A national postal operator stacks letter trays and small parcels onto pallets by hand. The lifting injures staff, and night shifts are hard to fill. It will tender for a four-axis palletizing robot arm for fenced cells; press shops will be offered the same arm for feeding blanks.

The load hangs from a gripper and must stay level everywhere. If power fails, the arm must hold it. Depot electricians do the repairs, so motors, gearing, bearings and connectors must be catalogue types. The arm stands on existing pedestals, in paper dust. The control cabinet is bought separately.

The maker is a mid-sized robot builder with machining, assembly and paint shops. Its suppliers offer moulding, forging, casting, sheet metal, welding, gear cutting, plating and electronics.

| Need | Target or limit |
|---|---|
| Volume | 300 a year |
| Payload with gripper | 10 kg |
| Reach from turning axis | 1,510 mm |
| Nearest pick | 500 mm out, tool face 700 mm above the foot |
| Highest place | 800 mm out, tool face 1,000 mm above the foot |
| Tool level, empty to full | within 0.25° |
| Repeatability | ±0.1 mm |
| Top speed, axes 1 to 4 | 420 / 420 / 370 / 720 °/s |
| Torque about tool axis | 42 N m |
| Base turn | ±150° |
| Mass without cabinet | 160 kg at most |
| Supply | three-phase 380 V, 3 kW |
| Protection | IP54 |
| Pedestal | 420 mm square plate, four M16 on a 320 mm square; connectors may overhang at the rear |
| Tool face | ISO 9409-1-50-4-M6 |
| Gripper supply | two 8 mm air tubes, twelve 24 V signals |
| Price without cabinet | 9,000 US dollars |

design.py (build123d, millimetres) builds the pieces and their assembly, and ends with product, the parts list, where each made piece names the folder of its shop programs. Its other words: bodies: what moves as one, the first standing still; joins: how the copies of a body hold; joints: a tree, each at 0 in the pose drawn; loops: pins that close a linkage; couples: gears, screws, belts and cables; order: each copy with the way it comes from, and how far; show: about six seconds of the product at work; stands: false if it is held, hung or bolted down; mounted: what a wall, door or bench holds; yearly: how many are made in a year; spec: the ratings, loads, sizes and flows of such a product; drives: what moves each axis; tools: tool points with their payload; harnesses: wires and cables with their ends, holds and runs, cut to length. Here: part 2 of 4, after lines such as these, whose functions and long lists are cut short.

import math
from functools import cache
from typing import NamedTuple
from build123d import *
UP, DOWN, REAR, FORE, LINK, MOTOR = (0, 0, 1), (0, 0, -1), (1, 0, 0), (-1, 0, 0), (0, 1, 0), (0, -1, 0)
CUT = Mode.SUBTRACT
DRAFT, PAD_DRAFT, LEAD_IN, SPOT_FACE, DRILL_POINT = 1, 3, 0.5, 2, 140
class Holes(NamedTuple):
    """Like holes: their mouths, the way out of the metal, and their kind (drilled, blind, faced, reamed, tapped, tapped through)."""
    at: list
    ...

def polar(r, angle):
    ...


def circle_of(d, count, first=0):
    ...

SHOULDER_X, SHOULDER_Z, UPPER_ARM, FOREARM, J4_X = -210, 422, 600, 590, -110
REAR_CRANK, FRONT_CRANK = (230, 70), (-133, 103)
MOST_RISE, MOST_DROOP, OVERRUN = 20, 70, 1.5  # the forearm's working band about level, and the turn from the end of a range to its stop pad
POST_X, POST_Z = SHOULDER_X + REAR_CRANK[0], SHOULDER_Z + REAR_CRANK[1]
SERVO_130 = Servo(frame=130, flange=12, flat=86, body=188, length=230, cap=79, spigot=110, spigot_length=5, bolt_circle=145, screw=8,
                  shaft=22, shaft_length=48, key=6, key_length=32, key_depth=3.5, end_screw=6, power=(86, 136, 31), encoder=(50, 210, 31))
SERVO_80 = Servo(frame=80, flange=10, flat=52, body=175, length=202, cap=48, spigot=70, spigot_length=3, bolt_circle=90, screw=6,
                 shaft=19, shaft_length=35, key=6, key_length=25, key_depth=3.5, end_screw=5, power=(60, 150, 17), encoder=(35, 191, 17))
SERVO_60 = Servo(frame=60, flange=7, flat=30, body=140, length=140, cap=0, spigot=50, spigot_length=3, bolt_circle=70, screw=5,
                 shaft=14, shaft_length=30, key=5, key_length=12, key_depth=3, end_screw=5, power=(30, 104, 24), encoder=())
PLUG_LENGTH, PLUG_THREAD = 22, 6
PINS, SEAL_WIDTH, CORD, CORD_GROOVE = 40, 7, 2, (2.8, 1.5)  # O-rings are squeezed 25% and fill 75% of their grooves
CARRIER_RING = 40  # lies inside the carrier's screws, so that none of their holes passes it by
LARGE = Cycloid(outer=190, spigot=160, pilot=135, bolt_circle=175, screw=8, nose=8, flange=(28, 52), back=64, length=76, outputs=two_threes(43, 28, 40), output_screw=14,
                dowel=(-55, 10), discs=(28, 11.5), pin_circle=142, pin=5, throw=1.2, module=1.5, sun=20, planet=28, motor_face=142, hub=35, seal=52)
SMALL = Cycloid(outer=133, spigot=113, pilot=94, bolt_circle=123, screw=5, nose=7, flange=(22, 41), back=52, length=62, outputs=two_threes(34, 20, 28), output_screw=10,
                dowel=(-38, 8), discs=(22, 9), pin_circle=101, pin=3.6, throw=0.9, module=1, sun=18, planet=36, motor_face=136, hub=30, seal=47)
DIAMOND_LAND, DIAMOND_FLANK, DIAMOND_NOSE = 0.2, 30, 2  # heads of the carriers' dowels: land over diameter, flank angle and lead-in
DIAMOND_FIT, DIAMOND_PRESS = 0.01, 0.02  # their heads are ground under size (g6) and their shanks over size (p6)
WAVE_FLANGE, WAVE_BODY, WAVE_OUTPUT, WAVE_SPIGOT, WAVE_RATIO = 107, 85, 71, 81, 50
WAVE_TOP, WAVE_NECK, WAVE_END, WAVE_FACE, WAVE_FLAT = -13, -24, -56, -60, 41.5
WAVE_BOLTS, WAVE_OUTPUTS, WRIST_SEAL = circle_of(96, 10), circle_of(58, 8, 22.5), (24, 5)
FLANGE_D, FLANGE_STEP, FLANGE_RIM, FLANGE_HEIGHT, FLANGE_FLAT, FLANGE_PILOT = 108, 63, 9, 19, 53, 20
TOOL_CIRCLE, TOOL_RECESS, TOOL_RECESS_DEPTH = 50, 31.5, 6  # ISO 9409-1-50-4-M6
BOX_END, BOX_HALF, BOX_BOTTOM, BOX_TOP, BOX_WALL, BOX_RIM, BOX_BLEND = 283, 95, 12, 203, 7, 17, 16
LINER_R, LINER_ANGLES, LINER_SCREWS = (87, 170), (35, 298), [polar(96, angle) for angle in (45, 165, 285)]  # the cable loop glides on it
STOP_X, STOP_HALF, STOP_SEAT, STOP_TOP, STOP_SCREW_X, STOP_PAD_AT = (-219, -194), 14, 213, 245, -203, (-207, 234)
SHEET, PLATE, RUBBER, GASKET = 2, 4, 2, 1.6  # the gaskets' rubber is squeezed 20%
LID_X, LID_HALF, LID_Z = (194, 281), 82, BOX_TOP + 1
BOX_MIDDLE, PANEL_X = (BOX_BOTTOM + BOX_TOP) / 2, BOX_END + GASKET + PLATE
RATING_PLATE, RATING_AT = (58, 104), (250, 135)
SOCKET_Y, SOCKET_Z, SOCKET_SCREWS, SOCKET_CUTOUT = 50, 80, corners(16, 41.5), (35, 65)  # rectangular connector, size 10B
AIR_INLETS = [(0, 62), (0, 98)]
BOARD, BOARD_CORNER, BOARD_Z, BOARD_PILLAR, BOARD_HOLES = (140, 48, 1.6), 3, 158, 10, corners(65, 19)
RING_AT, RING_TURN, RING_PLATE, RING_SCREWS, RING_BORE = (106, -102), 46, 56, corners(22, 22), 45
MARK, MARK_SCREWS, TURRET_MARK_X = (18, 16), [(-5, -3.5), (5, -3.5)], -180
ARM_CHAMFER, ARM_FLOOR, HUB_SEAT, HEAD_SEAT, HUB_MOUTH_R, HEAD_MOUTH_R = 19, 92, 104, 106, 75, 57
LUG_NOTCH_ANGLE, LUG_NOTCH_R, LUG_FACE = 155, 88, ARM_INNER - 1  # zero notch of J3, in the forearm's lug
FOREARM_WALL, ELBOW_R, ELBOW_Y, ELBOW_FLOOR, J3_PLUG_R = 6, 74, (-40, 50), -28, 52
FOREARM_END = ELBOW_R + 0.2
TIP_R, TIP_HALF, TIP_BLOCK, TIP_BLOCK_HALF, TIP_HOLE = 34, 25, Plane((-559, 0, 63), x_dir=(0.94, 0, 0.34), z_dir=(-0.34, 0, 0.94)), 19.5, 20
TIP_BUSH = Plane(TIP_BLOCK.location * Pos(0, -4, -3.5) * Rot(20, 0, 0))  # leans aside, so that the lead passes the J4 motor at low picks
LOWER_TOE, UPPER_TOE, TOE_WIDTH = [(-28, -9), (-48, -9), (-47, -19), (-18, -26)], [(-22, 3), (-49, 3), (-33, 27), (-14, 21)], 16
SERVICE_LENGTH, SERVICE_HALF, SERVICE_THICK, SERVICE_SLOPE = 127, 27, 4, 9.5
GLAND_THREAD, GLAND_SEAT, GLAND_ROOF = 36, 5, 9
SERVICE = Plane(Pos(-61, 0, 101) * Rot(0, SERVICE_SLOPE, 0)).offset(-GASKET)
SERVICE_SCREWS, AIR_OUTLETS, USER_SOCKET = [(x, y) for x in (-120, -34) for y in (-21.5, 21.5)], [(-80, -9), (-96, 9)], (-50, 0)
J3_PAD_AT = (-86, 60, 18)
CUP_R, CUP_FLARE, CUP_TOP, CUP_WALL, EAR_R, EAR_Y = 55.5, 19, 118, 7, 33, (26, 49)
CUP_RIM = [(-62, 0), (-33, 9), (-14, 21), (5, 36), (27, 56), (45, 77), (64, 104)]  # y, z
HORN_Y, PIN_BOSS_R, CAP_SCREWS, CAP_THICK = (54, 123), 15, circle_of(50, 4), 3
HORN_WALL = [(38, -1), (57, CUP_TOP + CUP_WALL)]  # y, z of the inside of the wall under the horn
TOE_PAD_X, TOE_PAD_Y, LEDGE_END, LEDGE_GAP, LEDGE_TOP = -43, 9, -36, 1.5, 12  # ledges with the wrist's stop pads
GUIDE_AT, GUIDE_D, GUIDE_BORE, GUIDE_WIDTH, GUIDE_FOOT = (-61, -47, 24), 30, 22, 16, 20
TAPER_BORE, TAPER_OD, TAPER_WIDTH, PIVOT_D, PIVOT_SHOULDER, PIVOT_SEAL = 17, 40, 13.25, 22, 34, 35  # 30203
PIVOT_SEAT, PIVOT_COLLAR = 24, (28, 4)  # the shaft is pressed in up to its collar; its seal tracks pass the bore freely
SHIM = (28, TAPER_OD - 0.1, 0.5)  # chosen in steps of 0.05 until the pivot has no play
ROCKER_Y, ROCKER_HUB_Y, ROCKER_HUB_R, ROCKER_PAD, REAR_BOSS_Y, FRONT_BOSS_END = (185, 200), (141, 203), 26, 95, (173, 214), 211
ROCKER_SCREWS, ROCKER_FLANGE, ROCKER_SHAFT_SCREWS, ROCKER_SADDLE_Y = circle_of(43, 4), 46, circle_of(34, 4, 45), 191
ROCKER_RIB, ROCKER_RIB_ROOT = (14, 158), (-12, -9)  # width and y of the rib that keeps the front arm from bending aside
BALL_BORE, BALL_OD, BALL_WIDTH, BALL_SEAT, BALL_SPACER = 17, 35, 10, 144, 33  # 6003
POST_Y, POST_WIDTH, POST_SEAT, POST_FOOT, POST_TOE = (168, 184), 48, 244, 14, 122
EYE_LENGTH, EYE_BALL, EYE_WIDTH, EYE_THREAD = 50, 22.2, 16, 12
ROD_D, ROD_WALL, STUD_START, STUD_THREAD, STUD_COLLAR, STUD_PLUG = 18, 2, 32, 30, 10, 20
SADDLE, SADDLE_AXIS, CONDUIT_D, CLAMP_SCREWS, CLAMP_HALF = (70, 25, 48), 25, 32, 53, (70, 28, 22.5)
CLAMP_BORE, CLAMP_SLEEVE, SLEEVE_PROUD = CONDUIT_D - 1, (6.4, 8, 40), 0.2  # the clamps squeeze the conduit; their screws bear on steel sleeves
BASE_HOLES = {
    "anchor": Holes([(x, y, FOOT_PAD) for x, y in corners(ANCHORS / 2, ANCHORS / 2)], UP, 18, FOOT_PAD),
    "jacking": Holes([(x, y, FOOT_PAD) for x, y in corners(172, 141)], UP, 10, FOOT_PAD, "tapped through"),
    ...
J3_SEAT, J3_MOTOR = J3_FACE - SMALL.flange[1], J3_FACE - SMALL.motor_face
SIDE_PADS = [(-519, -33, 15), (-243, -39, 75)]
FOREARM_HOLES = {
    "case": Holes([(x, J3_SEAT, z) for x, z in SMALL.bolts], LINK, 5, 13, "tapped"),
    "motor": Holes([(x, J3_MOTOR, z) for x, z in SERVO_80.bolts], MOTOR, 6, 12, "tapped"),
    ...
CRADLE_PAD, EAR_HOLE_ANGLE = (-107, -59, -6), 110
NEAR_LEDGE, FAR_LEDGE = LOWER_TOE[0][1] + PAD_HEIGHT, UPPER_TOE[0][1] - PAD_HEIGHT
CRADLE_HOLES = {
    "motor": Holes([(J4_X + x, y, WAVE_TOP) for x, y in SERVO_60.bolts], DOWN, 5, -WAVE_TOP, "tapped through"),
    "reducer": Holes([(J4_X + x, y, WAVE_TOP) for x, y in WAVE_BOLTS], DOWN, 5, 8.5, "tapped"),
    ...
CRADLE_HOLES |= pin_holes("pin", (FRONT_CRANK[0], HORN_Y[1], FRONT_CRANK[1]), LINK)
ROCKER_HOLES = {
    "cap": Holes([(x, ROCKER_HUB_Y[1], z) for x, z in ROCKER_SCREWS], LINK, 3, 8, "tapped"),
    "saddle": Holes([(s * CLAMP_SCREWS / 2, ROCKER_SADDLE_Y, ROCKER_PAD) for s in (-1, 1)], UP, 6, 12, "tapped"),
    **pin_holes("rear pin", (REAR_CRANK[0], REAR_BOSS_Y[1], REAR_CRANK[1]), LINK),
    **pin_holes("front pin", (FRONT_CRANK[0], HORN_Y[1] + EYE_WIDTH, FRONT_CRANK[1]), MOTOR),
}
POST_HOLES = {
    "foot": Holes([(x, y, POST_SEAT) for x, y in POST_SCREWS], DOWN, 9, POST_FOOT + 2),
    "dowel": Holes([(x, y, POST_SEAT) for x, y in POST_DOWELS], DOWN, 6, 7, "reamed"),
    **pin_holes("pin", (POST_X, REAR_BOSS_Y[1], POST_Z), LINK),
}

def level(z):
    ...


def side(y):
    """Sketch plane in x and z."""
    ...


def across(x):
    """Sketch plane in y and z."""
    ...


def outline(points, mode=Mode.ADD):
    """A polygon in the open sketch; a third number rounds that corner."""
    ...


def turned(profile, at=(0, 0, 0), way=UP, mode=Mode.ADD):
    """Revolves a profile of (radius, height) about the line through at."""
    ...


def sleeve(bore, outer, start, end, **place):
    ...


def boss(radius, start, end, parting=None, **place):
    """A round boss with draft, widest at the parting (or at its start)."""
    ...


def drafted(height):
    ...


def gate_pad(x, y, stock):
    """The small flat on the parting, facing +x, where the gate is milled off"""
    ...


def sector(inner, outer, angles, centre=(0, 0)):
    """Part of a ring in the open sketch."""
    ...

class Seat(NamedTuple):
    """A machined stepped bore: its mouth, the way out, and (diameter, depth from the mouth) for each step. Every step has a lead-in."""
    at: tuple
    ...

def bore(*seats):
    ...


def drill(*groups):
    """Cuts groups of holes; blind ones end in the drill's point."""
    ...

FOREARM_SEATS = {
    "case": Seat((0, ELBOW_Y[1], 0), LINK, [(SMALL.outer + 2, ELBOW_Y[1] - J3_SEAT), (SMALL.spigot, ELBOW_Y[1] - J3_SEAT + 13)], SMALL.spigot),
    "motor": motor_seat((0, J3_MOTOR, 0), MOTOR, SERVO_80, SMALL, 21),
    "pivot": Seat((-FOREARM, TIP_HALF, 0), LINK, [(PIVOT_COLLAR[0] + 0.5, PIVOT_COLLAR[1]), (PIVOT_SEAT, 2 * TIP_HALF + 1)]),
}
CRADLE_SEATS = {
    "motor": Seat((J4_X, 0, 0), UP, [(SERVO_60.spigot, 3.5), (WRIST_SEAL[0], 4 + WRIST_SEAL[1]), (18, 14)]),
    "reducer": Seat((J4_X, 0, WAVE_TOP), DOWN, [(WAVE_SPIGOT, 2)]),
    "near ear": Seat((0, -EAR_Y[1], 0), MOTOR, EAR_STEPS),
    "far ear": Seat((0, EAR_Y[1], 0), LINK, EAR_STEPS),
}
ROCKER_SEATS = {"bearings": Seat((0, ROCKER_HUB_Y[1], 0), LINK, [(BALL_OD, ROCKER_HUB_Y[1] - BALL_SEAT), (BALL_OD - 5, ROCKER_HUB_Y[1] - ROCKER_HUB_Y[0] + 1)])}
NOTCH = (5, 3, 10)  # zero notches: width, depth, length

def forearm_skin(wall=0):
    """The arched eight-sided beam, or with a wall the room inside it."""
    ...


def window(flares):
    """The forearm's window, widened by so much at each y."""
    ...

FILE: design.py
def window_ramp(wall=0):
    """On the link side the window runs out forward."""
    with BuildPart() as ramp:
        for y, tip, half in ((14 - wall, -212, 7), (42, -296, 10)):
            with BuildSketch(side(y)):
                with Locations(((tip - 180) / 2, 73)):
                    SlotOverall(-180 - tip + 2 * wall, 2 * (half + wall))
        loft()
    return ramp.part


def both_sides(*half):
    return [(x, s * y, *radius) for s in (1, -1) for x, y, *radius in half[::s]]


SERVICE_BOSS = both_sides((SERVICE_HALF, SERVICE_HALF, 26), (-SERVICE_LENGTH, SERVICE_HALF, 6))
GLAND_BOSS = both_sides((SERVICE_HALF, SERVICE_HALF, 26), (-SERVICE_HALF, SERVICE_HALF))
SERVICE_OUTLINE = both_sides((-SERVICE_HALF - 1, SERVICE_HALF, 2), (-SERVICE_LENGTH, SERVICE_HALF, 6))
SERVICE_OPENING, GLAND_ROOM = both_sides((-39, 21, 9), (-112, 21, 9)), both_sides((19, 19, 17), (-24, 19, 3), (-30, 16, 3), (-50, 16))
SIDE_PAD = (25, 42)


@cache
def forearm_body(stock=0):
    with BuildPart() as arm:
        near, far = ELBOW_Y[0], ELBOW_Y[1] + stock
        turned([(0, near), (ELBOW_R - drafted(near), near, 1.5), (ELBOW_R, 0), (ELBOW_R - drafted(far), far), (0, far)], way=LINK)
        gate_pad(FOREARM_END, 0, stock)
        boss(TIP_R, -TIP_HALF - stock, TIP_HALF + stock, 0, at=(-FOREARM, 0, 0), way=LINK)
        with BuildSketch(side(0)):  # cable block
            outline([tuple(TIP_BLOCK.from_local_coords((x, 0, z)))[::2] for x, z in [(-19, 0), (19, 0), (19, -40), (-19, -40)]])
        extrude(amount=TIP_BLOCK_HALF, both=True, taper=DRAFT)
        for toe, slope, out in ((LOWER_TOE, MOST_RISE + OVERRUN, MOTOR), (UPPER_TOE, -MOST_DROOP - OVERRUN, LINK)):
            with BuildSketch(side(0)):
                with Locations(Pos(-FOREARM, 0) * Rot(0, 0, slope)):
                    outline(toe)
            extrude(amount=-out[1] * TOE_WIDTH, taper=DRAFT)
        for x, y, z in SIDE_PADS:
            with BuildSketch(side(-8)):
                with Locations((x, z)):
                    RectangleRounded(SIDE_PAD[0] + 2, SIDE_PAD[1] + 2, 6)
            extrude(amount=-8 - y + stock, taper=PAD_DRAFT)
        with BuildSketch(SERVICE.offset(stock)):
            outline(SERVICE_BOSS)
        extrude(amount=GASKET - 26 - stock)
        with BuildSketch(SERVICE):
            outline(GLAND_BOSS)
        extrude(amount=GLAND_SEAT + stock)
        with BuildSketch(side(20)):  # lug of the J3 stop
            x, _, z = J3_PAD_AT
            outline([(x - 9, z), (x + 10, z), (x + 23, z + 26, 2), (x + 14, z + 38, 2), (x - 9, z + 14, 4)])
        extrude(amount=20 - LUG_FACE, taper=DRAFT)
        with BuildSketch(side(20)):  # and its web to the hub
            sector(ELBOW_R - 4, ELBOW_R + 6, (144, 166))
        extrude(amount=20 - ELBOW_Y[1] + 1, taper=DRAFT)
        add(forearm_skin())
        with BuildPart(mode=CUT):  # recess round the motor pad, and the window
            turned([(0, near - 1), (ELBOW_R - 7, near - 1), (ELBOW_R - 9, ELBOW_FLOOR, 2), (0, ELBOW_FLOOR)], way=LINK)
            with BuildSketch(side(ELBOW_FLOOR + 1)):
                RectangleRounded(SERVO_80.frame + 7, SERVO_80.frame + 6, 10)
            motor_pad = extrude(amount=ELBOW_FLOOR + 1 - J3_MOTOR + stock, taper=PAD_DRAFT, mode=Mode.PRIVATE)
            add([window([(-45, 4), (0, 0.5), (45, 4)]), window_ramp()])
        add(motor_pad)
    return arm.part


J3_LEAD_HOLE = dict(at=(-97, 0, 57), way=(-0.97, 0, 0.24))


@cache
def forearm_room():
    """The cable way through the beam"""
    with BuildPart() as room:
        add(forearm_skin(FOREARM_WALL))
        with BuildSketch(SERVICE.offset(25 + GASKET)):
            outline(SERVICE_OPENING)
        extrude(amount=-55)
        with BuildSketch(SERVICE.offset(GLAND_SEAT - GLAND_ROOF)):
            outline(GLAND_ROOM)
        extrude(amount=-24)
        sleeve(0, TIP_HOLE + 4, -50, -12, at=TIP_BLOCK.origin, way=TIP_BLOCK.z_dir)
        sleeve(0, TIP_HOLE - 6, -20, 14, at=TIP_BUSH.origin, way=TIP_BUSH.z_dir)
        with BuildPart(mode=CUT):  # walls round the window, the two hubs and the pads' threads
            add([window([(-45, FOREARM_WALL + 2), (45, FOREARM_WALL + 2)]), window_ramp(FOREARM_WALL - 1)])
            sleeve(0, 2 * ELBOW_R - 2, -50, 50, way=LINK)
            sleeve(0, 2 * TIP_R - 18, -50, 50, at=(-FOREARM, 0, 0), way=LINK)
            for at in FOREARM_HOLES["side pad"].at:
                sleeve(0, 12, -13, 0, at=at, way=MOTOR)
        sleeve(0, TIP_HOLE, -12, 8, **J3_LEAD_HOLE)
    return room.part


@cache
def elbow_room():
    """The grease room of J3"""
    seat, neck, wall = SMALL.spigot / 2 - 4, SMALL.hub / 2 - 1, ELBOW_R - 9
    with BuildPart() as room:
        turned([(0, ELBOW_Y[1] + 30), (seat - 1, ELBOW_Y[1] + 30), (seat, J3_SEAT - 17, 2), (wall, J3_SEAT - 22, 4), (wall, ELBOW_FLOOR + 10, 4), (33, ELBOW_FLOOR + 10, 3),
                (31, J3_MOTOR + 20, 3), (neck, J3_MOTOR + 20), (neck - 1, J3_MOTOR - 25), (0, J3_MOTOR - 25)], way=LINK)
    return room.part


def make_forearm():
    with BuildPart() as arm:
        add(forearm_body())
        add([forearm_room(), elbow_room()], mode=CUT)
        bore(*FOREARM_SEATS.values())
        with BuildSketch(side(LUG_FACE)):
            with Locations(polar(LUG_NOTCH_R - NOTCH[2], LUG_NOTCH_ANGLE)):
                SlotOverall(2 * NOTCH[2], NOTCH[0], rotation=LUG_NOTCH_ANGLE)
        extrude(amount=NOTCH[1], mode=CUT)
        drill(*FOREARM_HOLES.values())
    return arm.part


def cup(start, wall=0, top=CUP_TOP):
    """The flared cup round the J4 motor, which runs back to the ears; or with a wall the room inside it."""
    with BuildPart() as body:
        for z in (start, top + wall):
            r, end = CUP_R - wall + CUP_FLARE * (z - WAVE_TOP) / (CUP_TOP - WAVE_TOP), EAR_Y[1] - 7 - wall
            with BuildSketch(level(z)):
                with BuildLine():
                    x, y = polar(r, math.degrees(math.atan2(end, -J4_X) + math.acos(r / math.hypot(end, J4_X))))
                    ThreePointArc((J4_X + x, y), (J4_X - r, 0), (J4_X + x, -y))
                    Polyline((J4_X + x, -y), (0, -end), (0, end), (J4_X + x, y))
                make_face()
        loft()
    return body.part


SIDE_WINDOW = [(-112, 6, 7), (-48, 6, 7), (-48, 28, 7), (-108, 76, 7)]
FRONT_WINDOW = Plane((J4_X, 0, 0), x_dir=(0.6, 0.8, 0), z_dir=(0.8, -0.6, 0)), [(14, 7, 6), (14, 52, 7), (-20, 7, 7)]
FORK_X = -53


@cache
def cradle_casting(stock=0):
    with BuildPart() as cradle:
        add(cup(WAVE_TOP))
        if stock:
            boss(CUP_R - 0.5, WAVE_TOP + 1, WAVE_TOP - stock, at=(J4_X, 0, 0))
        with BuildPart(mode=CUT):
            add(cup(-1, CUP_WALL))
            with BuildSketch(across(10)):
                outline([*HORN_WALL, *[(90, z) for _, z in HORN_WALL[::-1]]])
            extrude(amount=220, dir=FORE, mode=CUT)
        with BuildSketch(across(10)):  # the rim sweeps up toward the horn
            with BuildLine():
                Spline(*CUP_RIM)
                Polyline(CUP_RIM[-1], (90, CUP_RIM[-1][1]), (90, 140), (-90, 140), (-90, CUP_RIM[0][1]), CUP_RIM[0])
            make_face()
        extrude(amount=-220, mode=CUT)
        with BuildSketch(side(0)):  # and falls from the horn to the ear
            outline([(FRONT_CRANK[0] + 8, FRONT_CRANK[1] + 2), (-48, 46, 80), (-10, 29), (-10, -30), (20, -30), (20, 130), (FRONT_CRANK[0] + 8, 130)])
        extrude(amount=100, both=True, mode=CUT)
        with BuildSketch(side(30)):
            outline(SIDE_WINDOW)
        extrude(amount=-50, taper=-DRAFT, mode=CUT)
        with BuildSketch(FRONT_WINDOW[0]):
            outline(FRONT_WINDOW[1])
        extrude(amount=-90, mode=CUT)
        with BuildSketch(side(GUIDE_AT[1] + GUIDE_FOOT + 5)):  # cheek that carries the cable ring
            outline([(-77, WAVE_TOP + 1), (-20, WAVE_TOP + 1), (-20, 22), (-51, 20), (-52, GUIDE_AT[2]), (-72, GUIDE_AT[2]), (-72, 4, 5), (-77, 0)])
        extrude(amount=GUIDE_FOOT + 6)
        with BuildSketch(side(0)):  # gap for the forearm
            outline([(FORK_X, -40), (20, -40), (20, 60), (FORK_X, 60)])
        extrude(amount=EAR_Y[0] + 1, both=True, mode=CUT)
        for y, low, high in ((-LEDGE_GAP, NEAR_LEDGE, LEDGE_TOP), (EAR_Y[0] + 2, WAVE_TOP, FAR_LEDGE)):  # ledges of the stop pads
            with BuildSketch(side(y)):
                outline([(FORK_X - 12, low), (LEDGE_END, low), (LEDGE_END, high), (FORK_X - 6, high)])
            extrude(amount=EAR_Y[0] + 2 - LEDGE_GAP)
        for way in (LINK, MOTOR):
            with BuildSketch(Plane((0, 0, 0), x_dir=REAR, z_dir=way).offset(EAR_Y[0] + 0.5)):
                with Locations((-2.5, 0)):
                    SlotCenterToCenter(5, 2 * EAR_R + 2)
            extrude(amount=EAR_Y[1] + stock - EAR_Y[0] - 0.5, taper=DRAFT)
        with BuildSketch(level(-2)):  # motor pad
            with Locations((J4_X, 0)):
                RectangleRounded(SERVO_60.frame + 1, SERVO_60.frame + 1, 8)
        extrude(amount=2 + stock)
        with BuildSketch(side(-50)):
            with Locations(CRADLE_PAD[::2]):
                RectangleRounded(26, 13, 3)
        extrude(amount=-50 - CRADLE_PAD[1], taper=DRAFT)
        boss(PIN_BOSS_R + 0.5, HORN_Y[0], HORN_Y[1] + stock, at=(FRONT_CRANK[0], 0, FRONT_CRANK[1]), way=LINK)
        for z, root, tip in ((30, 6, 57), (FRONT_CRANK[1] - 4, PIN_BOSS_R - 1, HORN_Y[1] - 8)):  # gusset under the horn
            with BuildSketch(level(z)):
                with Locations((FRONT_CRANK[0], 0)):
                    inner = 48 + z / 8
                    outline([(-root, inner), (root, inner), (4, tip), (-4, tip)])
        loft()
    return cradle.part


def make_wrist_cradle():
    with BuildPart() as cradle:
        add(cradle_casting())
        bore(*CRADLE_SEATS.values())
        drill(*CRADLE_HOLES.values())
    return cradle.part


ROCKER_PARTING = sum(ROCKER_Y) / 2


@cache
def rocker_casting(stock=0):
    (rx, rz), (fx, fz) = REAR_CRANK, FRONT_CRANK
    with BuildPart() as rocker:
        with BuildSketch(side(ROCKER_PARTING)):
            outline([(14, -19), (120, 38, 300), (rx, rz - 12), (rx, rz + 12), (125, 75, 400), (-30, 84, 150), (fx + 3, fz + 12), (fx - 6, fz - 10), (-17, -17)])
            outline([(12, 60, 6), (96, 55, 9), (26, 19, 5), (12, 29, 5)], mode=CUT)
            outline([(-12, 61, 6), (-92, 78, 9), (-30, 21, 5), (-12, 30, 5)], mode=CUT)
        extrude(amount=ROCKER_Y[1] - ROCKER_PARTING, both=True, taper=PAD_DRAFT)
        boss(ROCKER_HUB_R + 0.5, ROCKER_HUB_Y[0], ROCKER_HUB_Y[1] + stock, ROCKER_PARTING, way=LINK)
        boss(PIN_BOSS_R, REAR_BOSS_Y[0], REAR_BOSS_Y[1] + stock, ROCKER_PARTING, at=(rx, 0, rz), way=LINK)
        boss(PIN_BOSS_R + 0.5, HORN_Y[1] + EYE_WIDTH - stock, FRONT_BOSS_END, ROCKER_PARTING, at=(fx, 0, fz), way=LINK)
        with BuildSketch(side(ROCKER_PARTING)) as pad:  # seat of the conduit saddle
            outline([(-SADDLE[0] / 2, ROCKER_PAD - 18, 4), (SADDLE[0] / 2, ROCKER_PAD - 18, 4), (SADDLE[0] / 2, ROCKER_PAD + 3), (-SADDLE[0] / 2, ROCKER_PAD + 3)])
        extrude(amount=ROCKER_PARTING - ROCKER_SADDLE_Y + SADDLE[1] / 2, taper=DRAFT)
        extrude(pad.sketch, amount=ROCKER_PARTING - ROCKER_Y[1], taper=DRAFT)
        with BuildSketch(side(ROCKER_PARTING)):  # rib to the front boss
            SlotArc(Edge.make_line(ROCKER_RIB_ROOT, FRONT_CRANK), ROCKER_RIB[0])
        extrude(amount=ROCKER_PARTING - ROCKER_RIB[1], taper=2 * DRAFT)
        for x, z, top in ((90, 47, ROCKER_Y[1] - 0.5), (rx - 8, rz - 1, REAR_BOSS_Y[1] - 2)):  # rib to the rear boss
            with BuildSketch(across(x)):
                outline([(ROCKER_PARTING, z - 5), (top, z - 3.5, 2), (top, z + 3.5, 2), (ROCKER_PARTING, z + 5)])
        loft()
    return rocker.part

ROCKER_HOLES["pin drift"] = Holes([(REAR_CRANK[0], REAR_BOSS_Y[1], REAR_CRANK[1])], LINK, 8.5, REAR_BOSS_Y[1] - REAR_BOSS_Y[0])


def make_rocker():
    with BuildPart() as rocker:
        add(rocker_casting())
        with Locations((0, ROCKER_SADDLE_Y, ROCKER_PAD + 5)):
            Box(SADDLE[0] + 2, SADDLE[1] + 10, 10, mode=CUT)
        bore(*ROCKER_SEATS.values())
        drill(*ROCKER_HOLES.values())
    return rocker.part


POST_PARTING = sum(POST_Y) / 2


@cache
def post_casting(stock=0):
    half, sole = POST_WIDTH / 2, POST_SEAT - 3
    with BuildPart() as post:
        with BuildSketch(side(POST_PARTING)):
            with Locations((POST_X, 0)):
                outline([(-half, sole), (half, sole), (PIN_BOSS_R - 0.5, POST_Z), (0.5 - PIN_BOSS_R, POST_Z)])
        extrude(amount=POST_Y[1] - POST_PARTING, both=True, taper=DRAFT)
        with BuildSketch(side(POST_Y[1] + 1)):  # sunk panel
            with Locations((POST_X, 0)):
                outline([(6 - half, POST_SEAT + 24, 3), (half - 6, POST_SEAT + 24, 3), (PIN_BOSS_R - 4, POST_Z - 20, 3), (4 - PIN_BOSS_R, POST_Z - 20, 3)])
        extrude(amount=5, taper=15, mode=CUT)
        with BuildSketch(side(POST_PARTING)):
            with Locations((POST_X, 0)):
                outline([(0.8 - half, sole), (half - 0.8, sole), (half - 0.8, POST_SEAT + POST_FOOT + 3), (0.8 - half, POST_SEAT + POST_FOOT + 3)])
        extrude(amount=POST_PARTING - POST_TOE, taper=DRAFT)
        boss(PIN_BOSS_R + 0.5, POST_Y[0], REAR_BOSS_Y[1] + stock, POST_PARTING, at=(POST_X, 0, POST_Z), way=LINK)
        for z, top in ((376, POST_Y[1] - 4.5), (POST_Z - 10, REAR_BOSS_Y[1] - 5)):  # rib under the boss
            with BuildSketch(level(z)):
                outline([(POST_X - 5, POST_PARTING), (POST_X - 3.5, top, 2), (POST_X + 3.5, top, 2), (POST_X + 5, POST_PARTING)])
        loft()
    return post.part


def make_link_post():
    with BuildPart() as post:
        add(post_casting())
        split(bisect_by=level(POST_SEAT))
        with BuildSketch(level(POST_SEAT + POST_FOOT)):  # seat of the screws
            outline([(POST_X - 30, POST_TOE - 5), (POST_X + 30, POST_TOE - 5), (POST_X + 30, POST_Y[0] - 2), (POST_X - 30, POST_Y[0] - 2)])
        extrude(amount=10, mode=CUT)
        drill(*POST_HOLES.values())
    return post.part


# ---- Turned and milled pieces
def involute_wheel(module, teeth, backlash=0.06):
    """A spur gear's outline in the open sketch, with a tooth on the x axis."""
    pitch = module * teeth / 2
    base, root, tip = pitch * math.cos(math.radians(20)), pitch - 1.25 * module, pitch + module

    def unrolled(r):
        return math.degrees(math.sqrt((r / base) ** 2 - 1) - math.acos(base / r))
    start = max(base, root)
    flank = [(r, 90 / teeth - math.degrees(backlash / 2 / pitch) + unrolled(pitch) - unrolled(r)) for r in (start, (start + pitch) / 2, pitch, (pitch + tip) / 2, tip)]
    foot = flank[0][1]
    with BuildSketch() as wheel:
        with BuildLine() as tooth:
            for s in (-1, 1):
                Spline(*[polar(r, s * a) for r, a in flank])
                if start > root:
                    Line(polar(root, s * foot), polar(start, s * foot))
            ThreePointArc(*[polar(tip, s * flank[-1][1]) for s in (-1, 0, 1)])
            ThreePointArc(polar(root, foot), polar(root, 180 / teeth), polar(root, 360 / teeth - foot))
            add([edge.rotate(Axis.Z, 360 * k / teeth) for k in range(1, teeth) for edge in tooth.edges()])
        make_face()
    add(wheel.sketch)


class Gear(NamedTuple):
    """An input gear along the motor's shaft: z of its mouth, the bore's floor, the hub's end, the teeth's start and the tip; and its neck's diameter."""
    mouth: float
    floor: float
    hub_end: float
    teeth: float
    tip: float
    neck: float


def gear_sizes(servo, reducer):
    return Gear(-servo.spigot_length - 2, -servo.shaft_length, -servo.shaft_length - 5, reducer.length + 1 - reducer.motor_face, reducer.back + 2 - reducer.motor_face,
                math.floor(reducer.module * (reducer.sun - 3)))


KEYWAY_DEPTH, CHIP_ROOM = 2.8, (3, 9)


def input_gear(servo, reducer):
    g, hub, shaft, hole = gear_sizes(servo, reducer), reducer.hub / 2, servo.shaft / 2, 0.55 * servo.end_screw
    with BuildPart() as gear:
        with BuildSketch(level(g.tip)):
            involute_wheel(reducer.module, reducer.sun)
        extrude(amount=g.teeth - g.tip)
        turned([(0, g.teeth), (g.neck / 2, g.teeth), (g.neck / 2, g.hub_end), (hub - 1, g.hub_end), (hub, g.hub_end + 2.5), (hub, g.mouth - LEAD_IN), (hub - LEAD_IN, g.mouth), (0, g.mouth)])
        relief = shaft + CHIP_ROOM[0]
        turned([(0, g.mouth), (shaft + LEAD_IN, g.mouth), (shaft, g.mouth - LEAD_IN), (shaft, g.floor + CHIP_ROOM[1]), (relief, g.floor + CHIP_ROOM[1]), (relief, g.floor), (hole, g.floor),
                (hole, g.tip), (0, g.tip)], mode=CUT)
        with BuildSketch(level(g.floor + 1)):
            Rectangle(shaft + KEYWAY_DEPTH, servo.key, align=(Align.MIN, Align.CENTER))
        extrude(amount=servo.shaft_length, mode=CUT)
    return gear.part


def make_large_input_gear():
    return input_gear(SERVO_130, LARGE)


def make_small_input_gear():
    return input_gear(SERVO_80, SMALL)


PRESS, SLIP, CONE_FIT, BEARING_FIT = 0.04, 0.03, 0.02, 0.01  # the shafts' tight seats are ground, to IT5
PIVOT_END, CENTRE_DEPTH = PIVOT_SHOULDER + 12.5, 3
PIVOT_END_PROFILE = [((TAPER_BORE + CONE_FIT) / 2 - LEAD_IN, PIVOT_END), ((TAPER_BORE + CONE_FIT) / 2, PIVOT_END - LEAD_IN), ((TAPER_BORE + CONE_FIT) / 2, PIVOT_SHOULDER),
                     (PIVOT_D / 2 - LEAD_IN, PIVOT_SHOULDER), (PIVOT_D / 2, PIVOT_SHOULDER - 1), (PIVOT_D / 2, TIP_HALF)]
PIVOT_MIDDLE = [((PIVOT_SEAT + PRESS) / 2, TIP_HALF - 3), ((PIVOT_SEAT + PRESS) / 2, PIVOT_COLLAR[1] - TIP_HALF),
                (PIVOT_COLLAR[0] / 2, PIVOT_COLLAR[1] - TIP_HALF), (PIVOT_COLLAR[0] / 2, -TIP_HALF)]


def make_wrist_shaft():
    with BuildPart() as shaft:
        end = [(0, PIVOT_END - CENTRE_DEPTH), (CENTRE_DEPTH * math.tan(math.radians(30)), PIVOT_END), *PIVOT_END_PROFILE]
        turned(end + PIVOT_MIDDLE + [(r, -z) for r, z in end[::-1]])
    return shaft.part


class Cap(NamedTuple):
    """A bearing cap on z = 0, whose spigot presses the outer ring."""
    outer: float
    spigot: float
    reach: float
    holes: Holes


WRIST_CAP = Cap(2 * EAR_R, TAPER_OD - 0.1, EAR_Y[1] - PIVOT_SHOULDER - TAPER_WIDTH - SHIM[2], Holes([(x, y, CAP_THICK) for x, y in CAP_SCREWS], UP, 4.5, CAP_THICK))
ROCKER_CAP = Cap(2 * ROCKER_HUB_R, BALL_OD - 0.1, ROCKER_HUB_Y[1] - BALL_SEAT - 2 * BALL_WIDTH - BALL_SPACER, Holes([(x, y, CAP_THICK) for x, y in ROCKER_SCREWS], UP, 3.4, CAP_THICK))
CAP_LIP = 2


def bearing_cap(cap):
    r, s, lip = cap.outer / 2, cap.spigot / 2, round(cap.spigot) / 2 - CAP_LIP
    with BuildPart() as part:
        turned([(0, CAP_THICK), (r - 0.8, CAP_THICK), (r, CAP_THICK - 0.8), (r, 0), (s, 0), (s, 0.3 - cap.reach), (s - 0.3, -cap.reach), (lip, -cap.reach), (lip, 0), (0, 0)])
        drill(cap.holes)
    return part.part


def make_wrist_cap():
    return bearing_cap(WRIST_CAP)


def make_rocker_cap():
    return bearing_cap(ROCKER_CAP)


STUB_ROOT, STUB_FLANGE, STUB_END = HEAD_SEAT - 3, HEAD_SEAT + 6, BALL_SEAT + 2 * BALL_WIDTH + BALL_SPACER - 0.3
STUB_PROFILE = [((BALL_BORE + BEARING_FIT) / 2 - LEAD_IN, STUB_END), ((BALL_BORE + BEARING_FIT) / 2, STUB_END - LEAD_IN), ((BALL_BORE + BEARING_FIT) / 2, BALL_SEAT), (11, BALL_SEAT),
                (11, STUB_FLANGE + 1), (12, STUB_FLANGE), ((ROCKER_FLANGE - SLIP) / 2 - LEAD_IN, STUB_FLANGE), ((ROCKER_FLANGE - SLIP) / 2, STUB_FLANGE - LEAD_IN),
                ((ROCKER_FLANGE - SLIP) / 2, STUB_ROOT + LEAD_IN), ((ROCKER_FLANGE - SLIP) / 2 - LEAD_IN, STUB_ROOT)]
STUB_HOLES = {"flange": Holes([(x, y, STUB_ROOT) for x, y in ROCKER_SHAFT_SCREWS], DOWN, 5.5, STUB_FLANGE - STUB_ROOT), "end": Holes([(0, 0, STUB_END)], UP, 6, 14, "tapped")}


def make_rocker_shaft():
    with BuildPart() as shaft:
        turned([(0, STUB_END), *STUB_PROFILE, (0, STUB_ROOT)])
        drill(*STUB_HOLES.values())
    return shaft.part


INNER_SPACER, OUTER_SPACER = (BALL_BORE + 0.3, 22), (BALL_OD - 5, BALL_OD - 0.3)
SPACER_COLLAR = (OUTER_SPACER[0] - 0.6, 12, BALL_SPACER - 12)  # holds the inner spacer on the axis until the shaft has entered


def ring(bore_d, outer, length):
    with BuildPart() as part:
        sleeve(bore_d, outer, 0, length)
    return part.part


def make_inner_spacer():
    with BuildPart() as spacer:
        sleeve(*INNER_SPACER, 0, BALL_SPACER)
        sleeve(INNER_SPACER[0], *SPACER_COLLAR)
    return spacer.part


def make_outer_spacer():
    return ring(*OUTER_SPACER, BALL_SPACER)


FLANGE_HOLES = {
    "screw": Holes([(x, y, -FLANGE_HEIGHT) for x, y in WAVE_OUTPUTS], DOWN, 6.6, FLANGE_HEIGHT),
    "head": Holes([(x, y, -FLANGE_HEIGHT) for x, y in WAVE_OUTPUTS], DOWN, 11, 12, "faced"),  # they notch the rim and end in the disc behind it
    "tool": Holes([(x, y, -FLANGE_HEIGHT) for x, y in circle_of(TOOL_CIRCLE, 4, 45)], DOWN, 6, 11, "tapped"),
    "dowel": Holes([(-TOOL_CIRCLE / 2, 0, -FLANGE_HEIGHT)], DOWN, 6, 8, "reamed"),
    "mark": Holes([(x, FLANGE_FLAT, -FLANGE_RIM / 2) for x, _ in MARK_SCREWS], LINK, 3, 7, "tapped"),
}
FLANGE_BACK = [((FLANGE_PILOT - SLIP) / 2 - LEAD_IN, 3), ((FLANGE_PILOT - SLIP) / 2, 3 - LEAD_IN), ((FLANGE_PILOT - SLIP) / 2, 0), (FLANGE_D / 2 - LEAD_IN, 0), (FLANGE_D / 2, -LEAD_IN)]
FLANGE_FRONT = [(FLANGE_STEP / 2 - 1, -FLANGE_HEIGHT), (FLANGE_STEP / 2, 1 - FLANGE_HEIGHT), (FLANGE_STEP / 2, -FLANGE_RIM), (FLANGE_D / 2 - LEAD_IN, -FLANGE_RIM), (FLANGE_D / 2, LEAD_IN - FLANGE_RIM)]
TOOL_SEAT = Seat((0, 0, -FLANGE_HEIGHT), DOWN, [(TOOL_RECESS, TOOL_RECESS_DEPTH)])


def make_tool_flange():
    with BuildPart() as flange:
        turned([(0, 3), *FLANGE_BACK, *FLANGE_FRONT[::-1], (0, -FLANGE_HEIGHT)])
        split(bisect_by=side(FLANGE_FLAT))
        bore(TOOL_SEAT)
        drill(*FLANGE_HOLES.values())
    return flange.part


TUBE_START, STUD_FLATS, THREAD_RELIEF = STUD_START + STUD_THREAD + STUD_COLLAR, 16, (9.4, 4)
STUD_PLUG_D = ROD_D - 2 * ROD_WALL - 0.15


def make_rear_rod():
    return ring(ROD_D - 2 * ROD_WALL, ROD_D, UPPER_ARM - 2 * TUBE_START)


def make_front_rod():
    return ring(ROD_D - 2 * ROD_WALL, ROD_D, FOREARM - 2 * TUBE_START)


def rod_stud():
    r, neck, collar, plug = EYE_THREAD / 2, THREAD_RELIEF[0] / 2, STUD_THREAD + STUD_COLLAR, STUD_PLUG_D / 2
    with BuildPart() as stud:
        turned([(0, 0), (r - 1.2, 0), (r, 1.2), (r, STUD_THREAD - THREAD_RELIEF[1]), (neck, STUD_THREAD - THREAD_RELIEF[1]), (neck, STUD_THREAD), (ROD_D / 2 - 1, STUD_THREAD),
                (ROD_D / 2, STUD_THREAD + 1), (ROD_D / 2, collar), (plug, collar), (plug, collar + STUD_PLUG - 1), (plug - 1, collar + STUD_PLUG), (0, collar + STUD_PLUG)])
        Box(ROD_D, STUD_FLATS, 200, mode=Mode.INTERSECT)
    return stud.part


def make_right_hand_stud():
    return rod_stud()


def make_left_hand_stud():
    return rod_stud()


STOP_MARK_X = -211
STOP_HOLES = {
    "screw": Holes([(STOP_SCREW_X, 0, STOP_TOP)], UP, 9, STOP_TOP - STOP_SEAT),
    "head": Holes([(STOP_SCREW_X, 0, STOP_TOP)], UP, 14, 8.2, "faced"),
    "mark": Holes([(STOP_MARK_X + x, y, STOP_TOP) for y, x in MARK_SCREWS], UP, 3, 7, "tapped"),
    "near pad": Holes([(STOP_PAD_AT[0], -STOP_HALF + SLIP, STOP_PAD_AT[1])], MOTOR, 4, 5, "tapped"),
    "far pad": Holes([(STOP_PAD_AT[0], STOP_HALF - SLIP, STOP_PAD_AT[1])], LINK, 4, 5, "tapped"),
}


def make_stop_block():
    with BuildPart() as block:
        with BuildSketch(level(STOP_SEAT)):
            with Locations((sum(STOP_X) / 2, 0)):
                RectangleRounded(STOP_X[1] - STOP_X[0], 2 * (STOP_HALF - SLIP), 1)
        extrude(amount=STOP_TOP - STOP_SEAT)
        drill(*STOP_HOLES.values())
    return block.part


POINTER, POINTER_LINE = (18, 12, 28), (1, 0.5)
POINTER_HOLES = Holes([(x, POINTER[1], 6) for x, _ in MARK_SCREWS], LINK, 3.4, POINTER[1])


def make_wrist_pointer():
    with BuildPart() as pointer:
        with BuildSketch(side(POINTER[1])):
            RectangleRounded(POINTER[0], POINTER[2], 1, align=(Align.CENTER, Align.MIN))
        extrude(amount=POINTER[1])
        with BuildSketch(side(POINTER[1])):  # index line
            Rectangle(POINTER_LINE[0], POINTER[2], align=(Align.CENTER, Align.MIN))
        extrude(amount=POINTER_LINE[1], mode=CUT)
        drill(POINTER_HOLES)
    return pointer.part


def clamp_holes(height, stack):
    at = [(s * CLAMP_SCREWS / 2, 0, height) for s in (-1, 1)]
    return {"sleeve": Holes(at, UP, CLAMP_SLEEVE[1] + 0.2, height), "head": Holes(at, UP, 11, stack - CLAMP_SLEEVE[2] + SLEEVE_PROUD, "faced")}


SADDLE_HOLES, CLAMP_HOLES = clamp_holes(SADDLE[2], SADDLE[2]), clamp_holes(CLAMP_HALF[2], 2 * CLAMP_HALF[2])
SADDLE_SLOT, SADDLE_MOUTH, SLIDING_BORE, BELL_MOUTH, PINCH_AT = 16, 1, 39, 3, (-SADDLE[0] / 2, -7.5, 6)
PINCH_HOLES = {"pinch thread": Holes([(SADDLE[0] / 2, *PINCH_AT[1:])], REAR, 4, (SADDLE[0] - SADDLE_SLOT) / 2, "tapped through"),
               "pinch": Holes([PINCH_AT], FORE, 4.5, SADDLE[0] / 2), "pinch head": Holes([PINCH_AT], FORE, 7.5, 3.5, "faced")}


def make_clamp_sleeve():
    return ring(*CLAMP_SLEEVE)


def saddle_face(opening):
    with BuildSketch() as face:
        RectangleRounded(SADDLE[0], SADDLE[2], 1, align=(Align.CENTER, Align.MIN))
        with Locations((0, SADDLE_AXIS)):
            Circle(opening / 2, mode=CUT)
        Rectangle(SADDLE_SLOT, 2 * SADDLE_AXIS, mode=CUT)
    return face.sketch


def clamp_face():
    with BuildSketch() as face:
        RectangleRounded(CLAMP_HALF[0], CLAMP_HALF[2], 1, align=(Align.CENTER, Align.MIN))
        Circle(CLAMP_BORE / 2, mode=CUT)
    return face.sketch


def guide_face():
    with BuildSketch() as face:
        with Locations((0, GUIDE_D / 2)):
            Circle(GUIDE_D / 2)
        Rectangle(GUIDE_FOOT + 5, GUIDE_HOLES.depth, align=Align.MIN)
        fillet(face.vertices().sort_by_distance((GUIDE_D / 2 - 3, GUIDE_HOLES.depth, 0))[0], 2.5)
        with Locations((0, GUIDE_D / 2)):
            Circle(GUIDE_BORE / 2, mode=CUT)
    return face.sketch


GUIDE_HOLES = Holes([(GUIDE_FOOT, 0, 6)], UP, 4.5, 6)


def upright(face, width, *holes):
    with BuildPart() as part:
        extrude(Plane.XZ * face, amount=width / 2, both=True)
        drill(*holes)
    return part.part


def saddle_block(opening, mouth, *holes):
    r, end = opening / 2, SADDLE[1] / 2
    with BuildPart() as saddle:
        add(upright(saddle_face(opening), SADDLE[1], *SADDLE_HOLES.values(), *holes))
        for out in (LINK, MOTOR):
            turned([(0, end), (r + mouth, end), (r - 1, end - mouth - 1), (0, end - mouth - 1)], (0, 0, SADDLE_AXIS), out, CUT)
    return saddle.part


def make_conduit_saddle():
    """It is slid over the conduit, and a screw across its slot then pinches it."""
    return saddle_block(CONDUIT_D, SADDLE_MOUTH, *PINCH_HOLES.values())


def make_conduit_guide():
    """On the rocker the conduit slides, and so passes its slack from one side of the elbow to the other."""
    return saddle_block(SLIDING_BORE, BELL_MOUTH)


def make_clamp_half():
    return upright(clamp_face(), CLAMP_HALF[1], *CLAMP_HOLES.values())


def make_cable_ring():
    """Leads the user's hoses to the tool."""
    return upright(guide_face(), GUIDE_WIDTH, GUIDE_HOLES)


FITTING_THREAD, USER_THREAD = 14, 16
SERVICE_HOLES = {
    "screw": Holes([(x, y, SERVICE_THICK) for x, y in SERVICE_SCREWS], UP, 4.5, SERVICE_THICK),
    "air": Holes([(x, y, SERVICE_THICK) for x, y in AIR_OUTLETS], UP, FITTING_THREAD + 0.5, SERVICE_THICK),
    "user": Holes([(*USER_SOCKET, SERVICE_THICK)], UP, USER_THREAD, SERVICE_THICK, "tapped through", 1),
}


def make_service_plate():
    with BuildPart() as plate:
        with BuildSketch():
            outline(SERVICE_OUTLINE)
        extrude(amount=SERVICE_THICK)
        drill(*SERVICE_HOLES.values())
    return plate.part


# ---- Sheet pieces, flat on z = 0
def flat_cover(size, corner, thickness, screws, hole, opening=None):
    with BuildPart() as cover:
        with BuildSketch():
            RectangleRounded(*size, corner)
            with Locations(*screws):
                Circle(hole / 2, mode=CUT)
            if opening:
                RectangleRounded(*opening, 8, mode=CUT)
        extrude(amount=thickness)
    return cover.part


LID, PANEL = (LID_X[1] - LID_X[0], 2 * LID_HALF), (2 * BOX_HALF - 3, BOX_TOP - BOX_BOTTOM - 2)
LID_SCREWS = [(x - sum(LID_X) / 2, y) for x, y, _ in BASE_HOLES["lid"].at]
PANEL_SCREWS = [(y, z - BOX_MIDDLE) for _, y, z in BASE_HOLES["panel"].at]


def make_box_lid():
    return flat_cover(LID, 4, SHEET, LID_SCREWS, 4.5)


def make_lid_gasket():
    return flat_cover(LID, 4, RUBBER, LID_SCREWS, 4.5, (LID[0] - 22, LID[1] - 28))


def make_panel_gasket():
    return flat_cover(PANEL, 9, RUBBER, PANEL_SCREWS, 5.5, (PANEL[0] - 30, PANEL[1] - 30))


def make_service_gasket():
    with BuildPart() as gasket:
        with BuildSketch():
            outline(SERVICE_OUTLINE)
            outline(SERVICE_OPENING, mode=CUT)
            with Locations(*SERVICE_SCREWS):
                Circle(SERVICE_HOLES["screw"].d / 2, mode=CUT)
        extrude(amount=RUBBER)
    return gasket.part


PANEL_SOCKETS = [(s * SOCKET_Y, SOCKET_Z - BOX_MIDDLE) for s in (-1, 1)]
PANEL_HOLES = {"socket": Holes([(u + x, v + y, PLATE) for u, v in PANEL_SOCKETS for x, y in SOCKET_SCREWS], UP, 4, PLATE, "tapped through"),
               "pillar": Holes([(y, BOARD_Z + z - BOX_MIDDLE, PLATE) for y, z in BOARD_HOLES], UP, 3.4, PLATE)}


def make_connector_panel():
    with BuildPart() as panel:
        add(flat_cover(PANEL, 9, PLATE, PANEL_SCREWS, 5.5))
        with BuildSketch():
            with Locations(*PANEL_SOCKETS):
                RectangleRounded(*SOCKET_CUTOUT, 2)
            with Locations(*[(y, z - BOX_MIDDLE) for y, z in AIR_INLETS]):
                Circle(FITTING_THREAD / 2 + 0.25)
        extrude(amount=PLATE, mode=CUT)
        drill(*PANEL_HOLES.values())
    return panel.part


def make_rating_plate():
    return flat_cover(RATING_PLATE, 1, 1, [(x - RATING_AT[0], z - RATING_AT[1]) for x, _, z in BASE_HOLES["rating"].at], 3.4)


def make_loop_liner():
    start, end = LINER_ANGLES
    with BuildPart() as liner:
        with BuildSketch():
            Circle(LINER_R[1])
            Circle(LINER_R[0], mode=CUT)
            Polygon((0, 0), *[polar(2 * LINER_R[1], angle) for angle in (end, 0, start)], align=None, mode=CUT)
            with Locations(*LINER_SCREWS):
                Circle(3.25, mode=CUT)
        extrude(amount=SHEET)
    return liner.part


def make_ring_plate():
    with BuildPart() as plate:
        add(flat_cover((RING_PLATE, RING_PLATE), 4, SHEET, RING_SCREWS, 6.6))
        Hole(RING_BORE / 2)
    return plate.part


MARK_NOTCH = [(-1.5, MARK[1] / 2), (0, MARK[1] / 2 - 3), (1.5, MARK[1] / 2)]


def make_zero_mark():
    with BuildPart() as mark:
        add(flat_cover(MARK, 2, SHEET, MARK_SCREWS, 3.4))
        with BuildSketch():
            outline(MARK_NOTCH)
        extrude(amount=SHEET, mode=CUT)
    return mark.part


CELL_ROW, CELL_PEGS = 13.5, [(2.75, 6), (49.2, -6)]


def make_encoder_board():
    with BuildPart() as board:
        add(flat_cover(BOARD[:2], BOARD_CORNER, BOARD[2], BOARD_HOLES, 3.2))
        drill(Holes([(x, CELL_ROW + y, BOARD[2]) for x, y in CELL_PEGS], UP, 2.65, BOARD[2]))  # pegs of the cell's holder
    return board.part


# ---- Bought: servo motors
def motor_stack(servo):
    """Bore radius, bearing width, and z of the stator, the rear bearing, the brake and the encoder"""
    inside = servo.body - (0 if servo.cap else 28)
    return 0.4 * servo.frame, round(0.1 * servo.frame), (0.2 * inside, 0.62 * inside), round(0.67 * inside), (0.8 * inside, 0.95 * inside), (inside + 6, servo.length - 8)


def motor_housing(servo, terminal_box=False):
    room, width, _, rear, brake, encoder = motor_stack(servo)
    journal, can = servo.shaft / 2 + 1.5, (servo.cap or 46) / 2 - 3
    with BuildPart() as housing:
        with BuildSketch() as section:
            Rectangle(servo.frame, servo.flat)
            Rectangle(servo.flat, servo.frame)
            step = servo.bolts[0][0] * 2 - 1.7 * servo.screw - 1
            if step > servo.flat + 4:
                Rectangle(servo.frame - 7, step)
                Rectangle(step, servo.frame - 7)
            Circle(servo.bolt_circle / 2 - servo.screw)
            fillet([v for v in section.vertices() if max(abs(v.X), abs(v.Y)) > servo.frame / 2 - 1], servo.frame / 48)
        extrude(amount=servo.body)
        chamfer(housing.edges().group_by(Axis.Z)[-1], 1)
        with BuildSketch():
            RectangleRounded(servo.frame, servo.frame, servo.frame / 10)
            with Locations(*servo.bolts):
                Circle(0.55 * servo.screw, mode=CUT)
        extrude(amount=servo.flange)
        r = (servo.spigot - SLIP) / 2
        turned([(0, 0), (r, 0), (r, LEAD_IN - servo.spigot_length), (r - LEAD_IN, -servo.spigot_length), (0, -servo.spigot_length)])
        sleeve(servo.spigot + 2, servo.spigot + 2 + 2 * CORD_GROOVE[0], 0, CORD_GROOVE[1], mode=CUT)
        x, z, d = servo.power
        if servo.cap:
            with BuildSketch(level(servo.body)):
                Circle(servo.cap / 2)
                RectangleRounded(servo.encoder[0], servo.encoder[2] * 1.25, 2, align=(Align.MIN, Align.CENTER))
            extrude(amount=servo.length - servo.body)
            with Locations((x, 0, z)):
                Box(x, d + 5, d + 5, align=(Align.MAX, Align.CENTER, Align.CENTER))
            sleeve(0, servo.encoder[2] - 5, -PLUG_THREAD, 0, at=(servo.encoder[0], 0, servo.encoder[1]), way=REAR, mode=CUT)
        if terminal_box:
            with Locations((x, 0, z + d)):
                Box(x, d + 5, 25, align=(Align.MAX, Align.CENTER, Align.CENTER))
        sleeve(0, d - 5, -PLUG_THREAD + (not servo.cap), 0, at=(x, 0, z), way=REAR, mode=CUT)
        turned([(0, -10), (journal + 1, -10), (journal + 1, 0), (2 * journal, 0), (2 * journal, width + 2), (room, width + 2), (room, rear - 2), (2 * journal, rear - 2),
                (2 * journal, brake[0]), (room, brake[0]), (room, brake[1] + 2), (journal, brake[1] + 2), (journal, encoder[0]), (can, encoder[0]), (can, servo.length - 3),
                (0, servo.length - 3)], mode=CUT)
    return housing.part


def motor_rotor(servo):
    room, width, stator, rear, _, encoder = motor_stack(servo)
    shaft, journal, core = (servo.shaft - 0.01) / 2, servo.shaft / 2 + 1.48, 0.58 * room
    with BuildPart() as rotor:
        turned([(0, -servo.shaft_length), (shaft - LEAD_IN, -servo.shaft_length), (shaft, LEAD_IN - servo.shaft_length), (shaft, -1), (journal, -1), (journal, width), (journal + 2, width),
                (journal + 2, stator[0]), (core, stator[0]), (core, stator[1]), (journal + 2, stator[1]), (journal + 2, rear), (journal, rear), (journal, rear + width), (shaft, rear + width),
                (shaft, encoder[0] - 1), (4, encoder[0] - 1), (4, encoder[1]), (0, encoder[1])])
        sleeve(0, servo.end_screw, -servo.shaft_length, 3 * servo.end_screw - servo.shaft_length, mode=CUT)
        add(key_place(servo) * parallel_key(servo), mode=CUT)
    return rotor.part


def motor_stator(servo):
    room, _, stator, *_ = motor_stack(servo)
    with BuildPart() as pack:
        with BuildSketch(level(stator[0])):
            Circle(room)
            Circle(0.58 * room + 0.6, mode=CUT)
            with PolarLocations(0.6 * room, 12):
                Rectangle(0.5 * room, 0.06 * room, mode=CUT)
        extrude(amount=stator[1] - stator[0])
    return pack.part


def motor_bearing(servo):
    return ring(servo.shaft + 3, 2 * servo.shaft + 6, motor_stack(servo)[1])


def motor_brake(servo):
    room, *_, brake, _ = motor_stack(servo)
    with BuildPart() as part:
        sleeve(servo.shaft + 0.5, 1.8 * room, *brake)
        sleeve(1.5 * room, 1.8 * room, brake[0] + 3, brake[0] + 6, mode=CUT)  # gap of the friction disc
    return part.part


def motor_encoder(servo):
    with BuildPart() as part:
        sleeve(8.5, 35, *motor_stack(servo)[-1])
    return part.part


def key_place(servo):
    return Plane((servo.shaft / 2 - servo.key_depth, 0, servo.key_z), x_dir=UP, z_dir=REAR).location


def parallel_key(servo):
    with BuildPart() as key:
        with BuildSketch():
            SlotOverall(servo.key_length, servo.key)
        extrude(amount=servo.key)
    return key.part


def motor_plug(d):
    with BuildPart() as plug:
        turned([(0, -PLUG_THREAD + 1), (d / 2 - 2.5, -PLUG_THREAD + 1), (d / 2 - 2.5, 0), (d / 2, 0), (d / 2, PLUG_LENGTH, 1), (0, PLUG_LENGTH)])
    return plug.part


HOOD_PLUG = (24, 38, 14)


def make_wrist_motor_plug():
    with BuildPart() as plug:
        with BuildSketch():
            w, h = HOOD_PLUG[0] / 2, HOOD_PLUG[1] / 2
            outline([(-h, -w), (h, -w, w - 0.5), (h, w, w - 0.5), (-h, w)])
        extrude(amount=HOOD_PLUG[2])
        fillet(plug.edges().group_by(Axis.Z)[-1].sort_by(Axis.X)[1:], 4)
        sleeve(0, SERVO_60.power[2] - 5, 2 - PLUG_THREAD, 0)
    return plug.part


# ---- Bought: cycloidal reducers
def reducer_stack(r):
    """z of the two discs and of the two main bearings, the bearings' width, bore and outside, and the crank journals' diameter."""
    first, thick = r.discs
    end = first + 2 * thick + 1
    width = r.back - end - 2
    return (first, first + thick + 1), (first - 1 - width, end + 1), width, r.pilot - 10, r.pin_circle + r.pin + 1, round(0.45 * r.crank)


def reducer_case(r):
    _, (near, far), width, _, race, _ = reducer_stack(r)
    s, groove = (r.spigot - SLIP) / 2, r.flange[1] + 4
    with BuildPart() as case:
        turned([(r.pilot / 2 + 0.3, r.nose), (s, r.nose), (s, r.flange[0]), (r.outer / 2, r.flange[0]), (r.outer / 2, r.flange[1]), (s, r.flange[1]), (s, r.back - 1), (s - 1, r.back),
                (race / 2, r.back), (race / 2, far), (r.pin_circle / 2, far), (r.pin_circle / 2, near + width), (race / 2, near + width), (race / 2, near), (r.pilot / 2 + 0.3, near)])
        sleeve(r.spigot - 2 * CORD_GROOVE[1], r.outer, groove, groove + CORD_GROOVE[0], mode=CUT)
        with BuildSketch(level(r.flange[0])):
            with Locations(*r.bolts):
                Circle(0.55 * r.screw)
        extrude(amount=r.flange[1] - r.flange[0], mode=CUT)
        with BuildSketch(level(near + width)):  # pin ring
            with PolarLocations(r.pin_circle / 2, PINS):
                Circle(r.pin / 2)
        extrude(amount=far - near - width)
    return case.part


def pillars(r):
    return [(0, s * 0.3 * r.pin_circle) for s in (-1, 1)], round(0.11 * r.pin_circle)


def reducer_carrier(r):
    _, (near, far), width, seat, _, journal = reducer_stack(r)
    p, s = (r.pilot - SLIP) / 2, seat / 2 - 0.03
    with BuildPart() as carrier:
        turned([(8, 0), (p - 1, 0), (p, 1), (p, near), (s, near), (s, near + width), (8, near + width)])
        turned([(8, far), (s, far), (s, far + width), (p, far + width), (p, r.back + 1), (8, r.back + 1)])
        with BuildSketch(level(near + width)):
            with Locations(*pillars(r)[0]):
                Circle(pillars(r)[1])
        extrude(amount=far - near - width)
        with BuildSketch(level(near)):
            with PolarLocations(r.crank, 2):
                Circle(journal / 2 + 0.03)
        extrude(amount=r.length, mode=CUT)
        sleeve(CARRIER_RING, CARRIER_RING + 2 * CORD_GROOVE[0], 0, CORD_GROOVE[1], mode=CUT)
        drill(carrier_holes(r), Holes([(r.dowel[0], 0, 0)], DOWN, r.dowel[1] + SLIP, r.dowel[1] + 0.5, "faced"))
    return carrier.part


def carrier_holes(r):
    return Holes([(x, y, 0) for x, y in r.outputs], DOWN, r.output_screw, r.discs[0] - 4, "faced")


def diamond_pin(d):
    """A round shank and a relieved head. It is pressed in with its two lands across the line to the pilot, so that it only clocks the carrier"""
    shank, r, half = (d + DIAMOND_PRESS) / 2, (d - DIAMOND_FIT) / 2, DIAMOND_LAND * d / 2
    land = math.sqrt(r ** 2 - half ** 2)
    with BuildPart() as pin:
        turned([(0, 0), (shank - LEAD_IN, 0), (shank, LEAD_IN), (shank, d - LEAD_IN), (shank - LEAD_IN, d), (r, d + LEAD_IN), (r, 2 * d - DIAMOND_NOSE), (r - LEAD_IN, 2 * d), (0, 2 * d)])
        with BuildSketch(level(d)):
            outline([(half, -d), (d, -d), (d, d), (half, d), (half, land), (half + land * math.tan(math.radians(DIAMOND_FLANK)), 0), (half, -land)])
            mirror(about=Plane.YZ)
        extrude(amount=d, mode=CUT)
    return pin.part

def reducer_crank(r):
    discs, (near, _), *_, journal = reducer_stack(r)
    with BuildPart() as crank:
        sleeve(0, journal, near + 0.1, r.length)
        for z, s in zip(discs, (1, -1)):  # eccentrics with their needle cages
            sleeve(0, 1.8 * journal, z - 0.4, z + r.discs[1] + 0.4, at=(s * r.throw, 0, 0))
        with BuildSketch(level(r.back + 2).rotated((0, 0, 180 / r.planet))):
            involute_wheel(r.module, r.planet)
        extrude(amount=r.length - r.back - 2)
    return crank.part


def reducer_disc(r):
    journal, (spots, pillar), steps = reducer_stack(r)[-1], pillars(r), 8
    lobes = []
    for k in range((PINS - 1) * steps + 1):
        turn = 360 * k / (PINS - 1) / steps
        centre = Vector(polar(r.pin_circle / 2, turn)) - Vector(polar(r.throw, PINS * turn))
        normal = (Vector(polar(r.pin_circle / 2, turn)) - Vector(polar(PINS * r.throw, PINS * turn))).normalized()
        lobes.append(centre - normal * (r.pin / 2 + 0.12))
    with BuildPart() as disc:
        with BuildSketch():
            with BuildLine():
                for k in range(PINS - 1):
                    Spline(*lobes[k * steps:(k + 1) * steps + 1])
            make_face()
            Circle(10, mode=CUT)
            with PolarLocations(r.crank, 2):
                Circle(0.9 * journal + 0.03, mode=CUT)
            with Locations(*spots):
                Circle(pillar + r.throw + 0.6, mode=CUT)
        extrude(amount=r.discs[1])
    return disc.part


# ---- Bought: strain-wave unit
WAVE_TEETH, WAVE_RACE = 63.5, -49
WAVE_HOLES = {"output": Holes([(x, y, WAVE_FACE) for x, y in WAVE_OUTPUTS], DOWN, 6, 11, "faced"),
              "pointer": Holes([(x, WAVE_FLAT, WAVE_NECK - POINTER[2] + z) for x, _, z in POINTER_HOLES.at], LINK, 3, 5, "faced")}


def make_wave_housing():
    r, s = WAVE_OUTPUT / 2 + 0.03, (WAVE_SPIGOT - SLIP) / 2
    with BuildPart() as housing:
        turned([(WAVE_TEETH / 2 + 0.1, WAVE_TOP + 1.8), (s - 0.3, WAVE_TOP + 1.8), (s, WAVE_TOP + 1.5), (s, WAVE_TOP), (WAVE_FLANGE / 2, WAVE_TOP), (WAVE_FLANGE / 2, WAVE_NECK),
                (WAVE_BODY / 2, WAVE_NECK), (WAVE_BODY / 2, WAVE_END), (r, WAVE_END), (r, WAVE_RACE - 5), (r + 2, WAVE_RACE - 3), (r, WAVE_RACE - 1), (r, -42), (33, -42), (33, -27),
                (WAVE_TEETH / 2 + 0.1, -27)])
        sleeve(WAVE_SPIGOT + 2, WAVE_SPIGOT + 2 + 2 * CORD_GROOVE[0], WAVE_TOP - CORD_GROOVE[1], WAVE_TOP, mode=CUT)
        with BuildSketch(level(WAVE_END)):  # heads of the bearing's screws
            with Locations(*circle_of(WAVE_BODY - 6.5, 12, 15), *circle_of(WAVE_BODY - 6.5, 4, 56), *circle_of(WAVE_BODY - 6.5, 4, 34)):
                Circle(2.25)
        extrude(amount=-3)
        with Locations((0, WAVE_FLAT, WAVE_NECK)):
            Box(30, 5, 40, align=(Align.CENTER, Align.MIN, Align.MAX), mode=CUT)
        drill(Holes([(x, y, WAVE_NECK) for x, y in WAVE_BOLTS], DOWN, 5.5, WAVE_TOP - WAVE_NECK), WAVE_HOLES["pointer"])
    return housing.part


def make_wave_flexspline():
    r, t = WAVE_OUTPUT / 2, WAVE_TEETH / 2
    with BuildPart() as cup_:
        turned([(0, WAVE_FACE + 4), (FLANGE_PILOT / 2, WAVE_FACE + 4), (FLANGE_PILOT / 2, WAVE_FACE), (r, WAVE_FACE), (r, WAVE_RACE - 5), (r + 2, WAVE_RACE - 3), (r, WAVE_RACE - 1),
                (r, -43), (20, -43), (20, -41), (t, -41), (t, -15), (t - 0.8, -15), (t - 0.8, -40.2), (0, -40.2)])
        drill(WAVE_HOLES["output"])
    return cup_.part


WAVE_HUB_END = -SERVO_60.shaft_length - 3
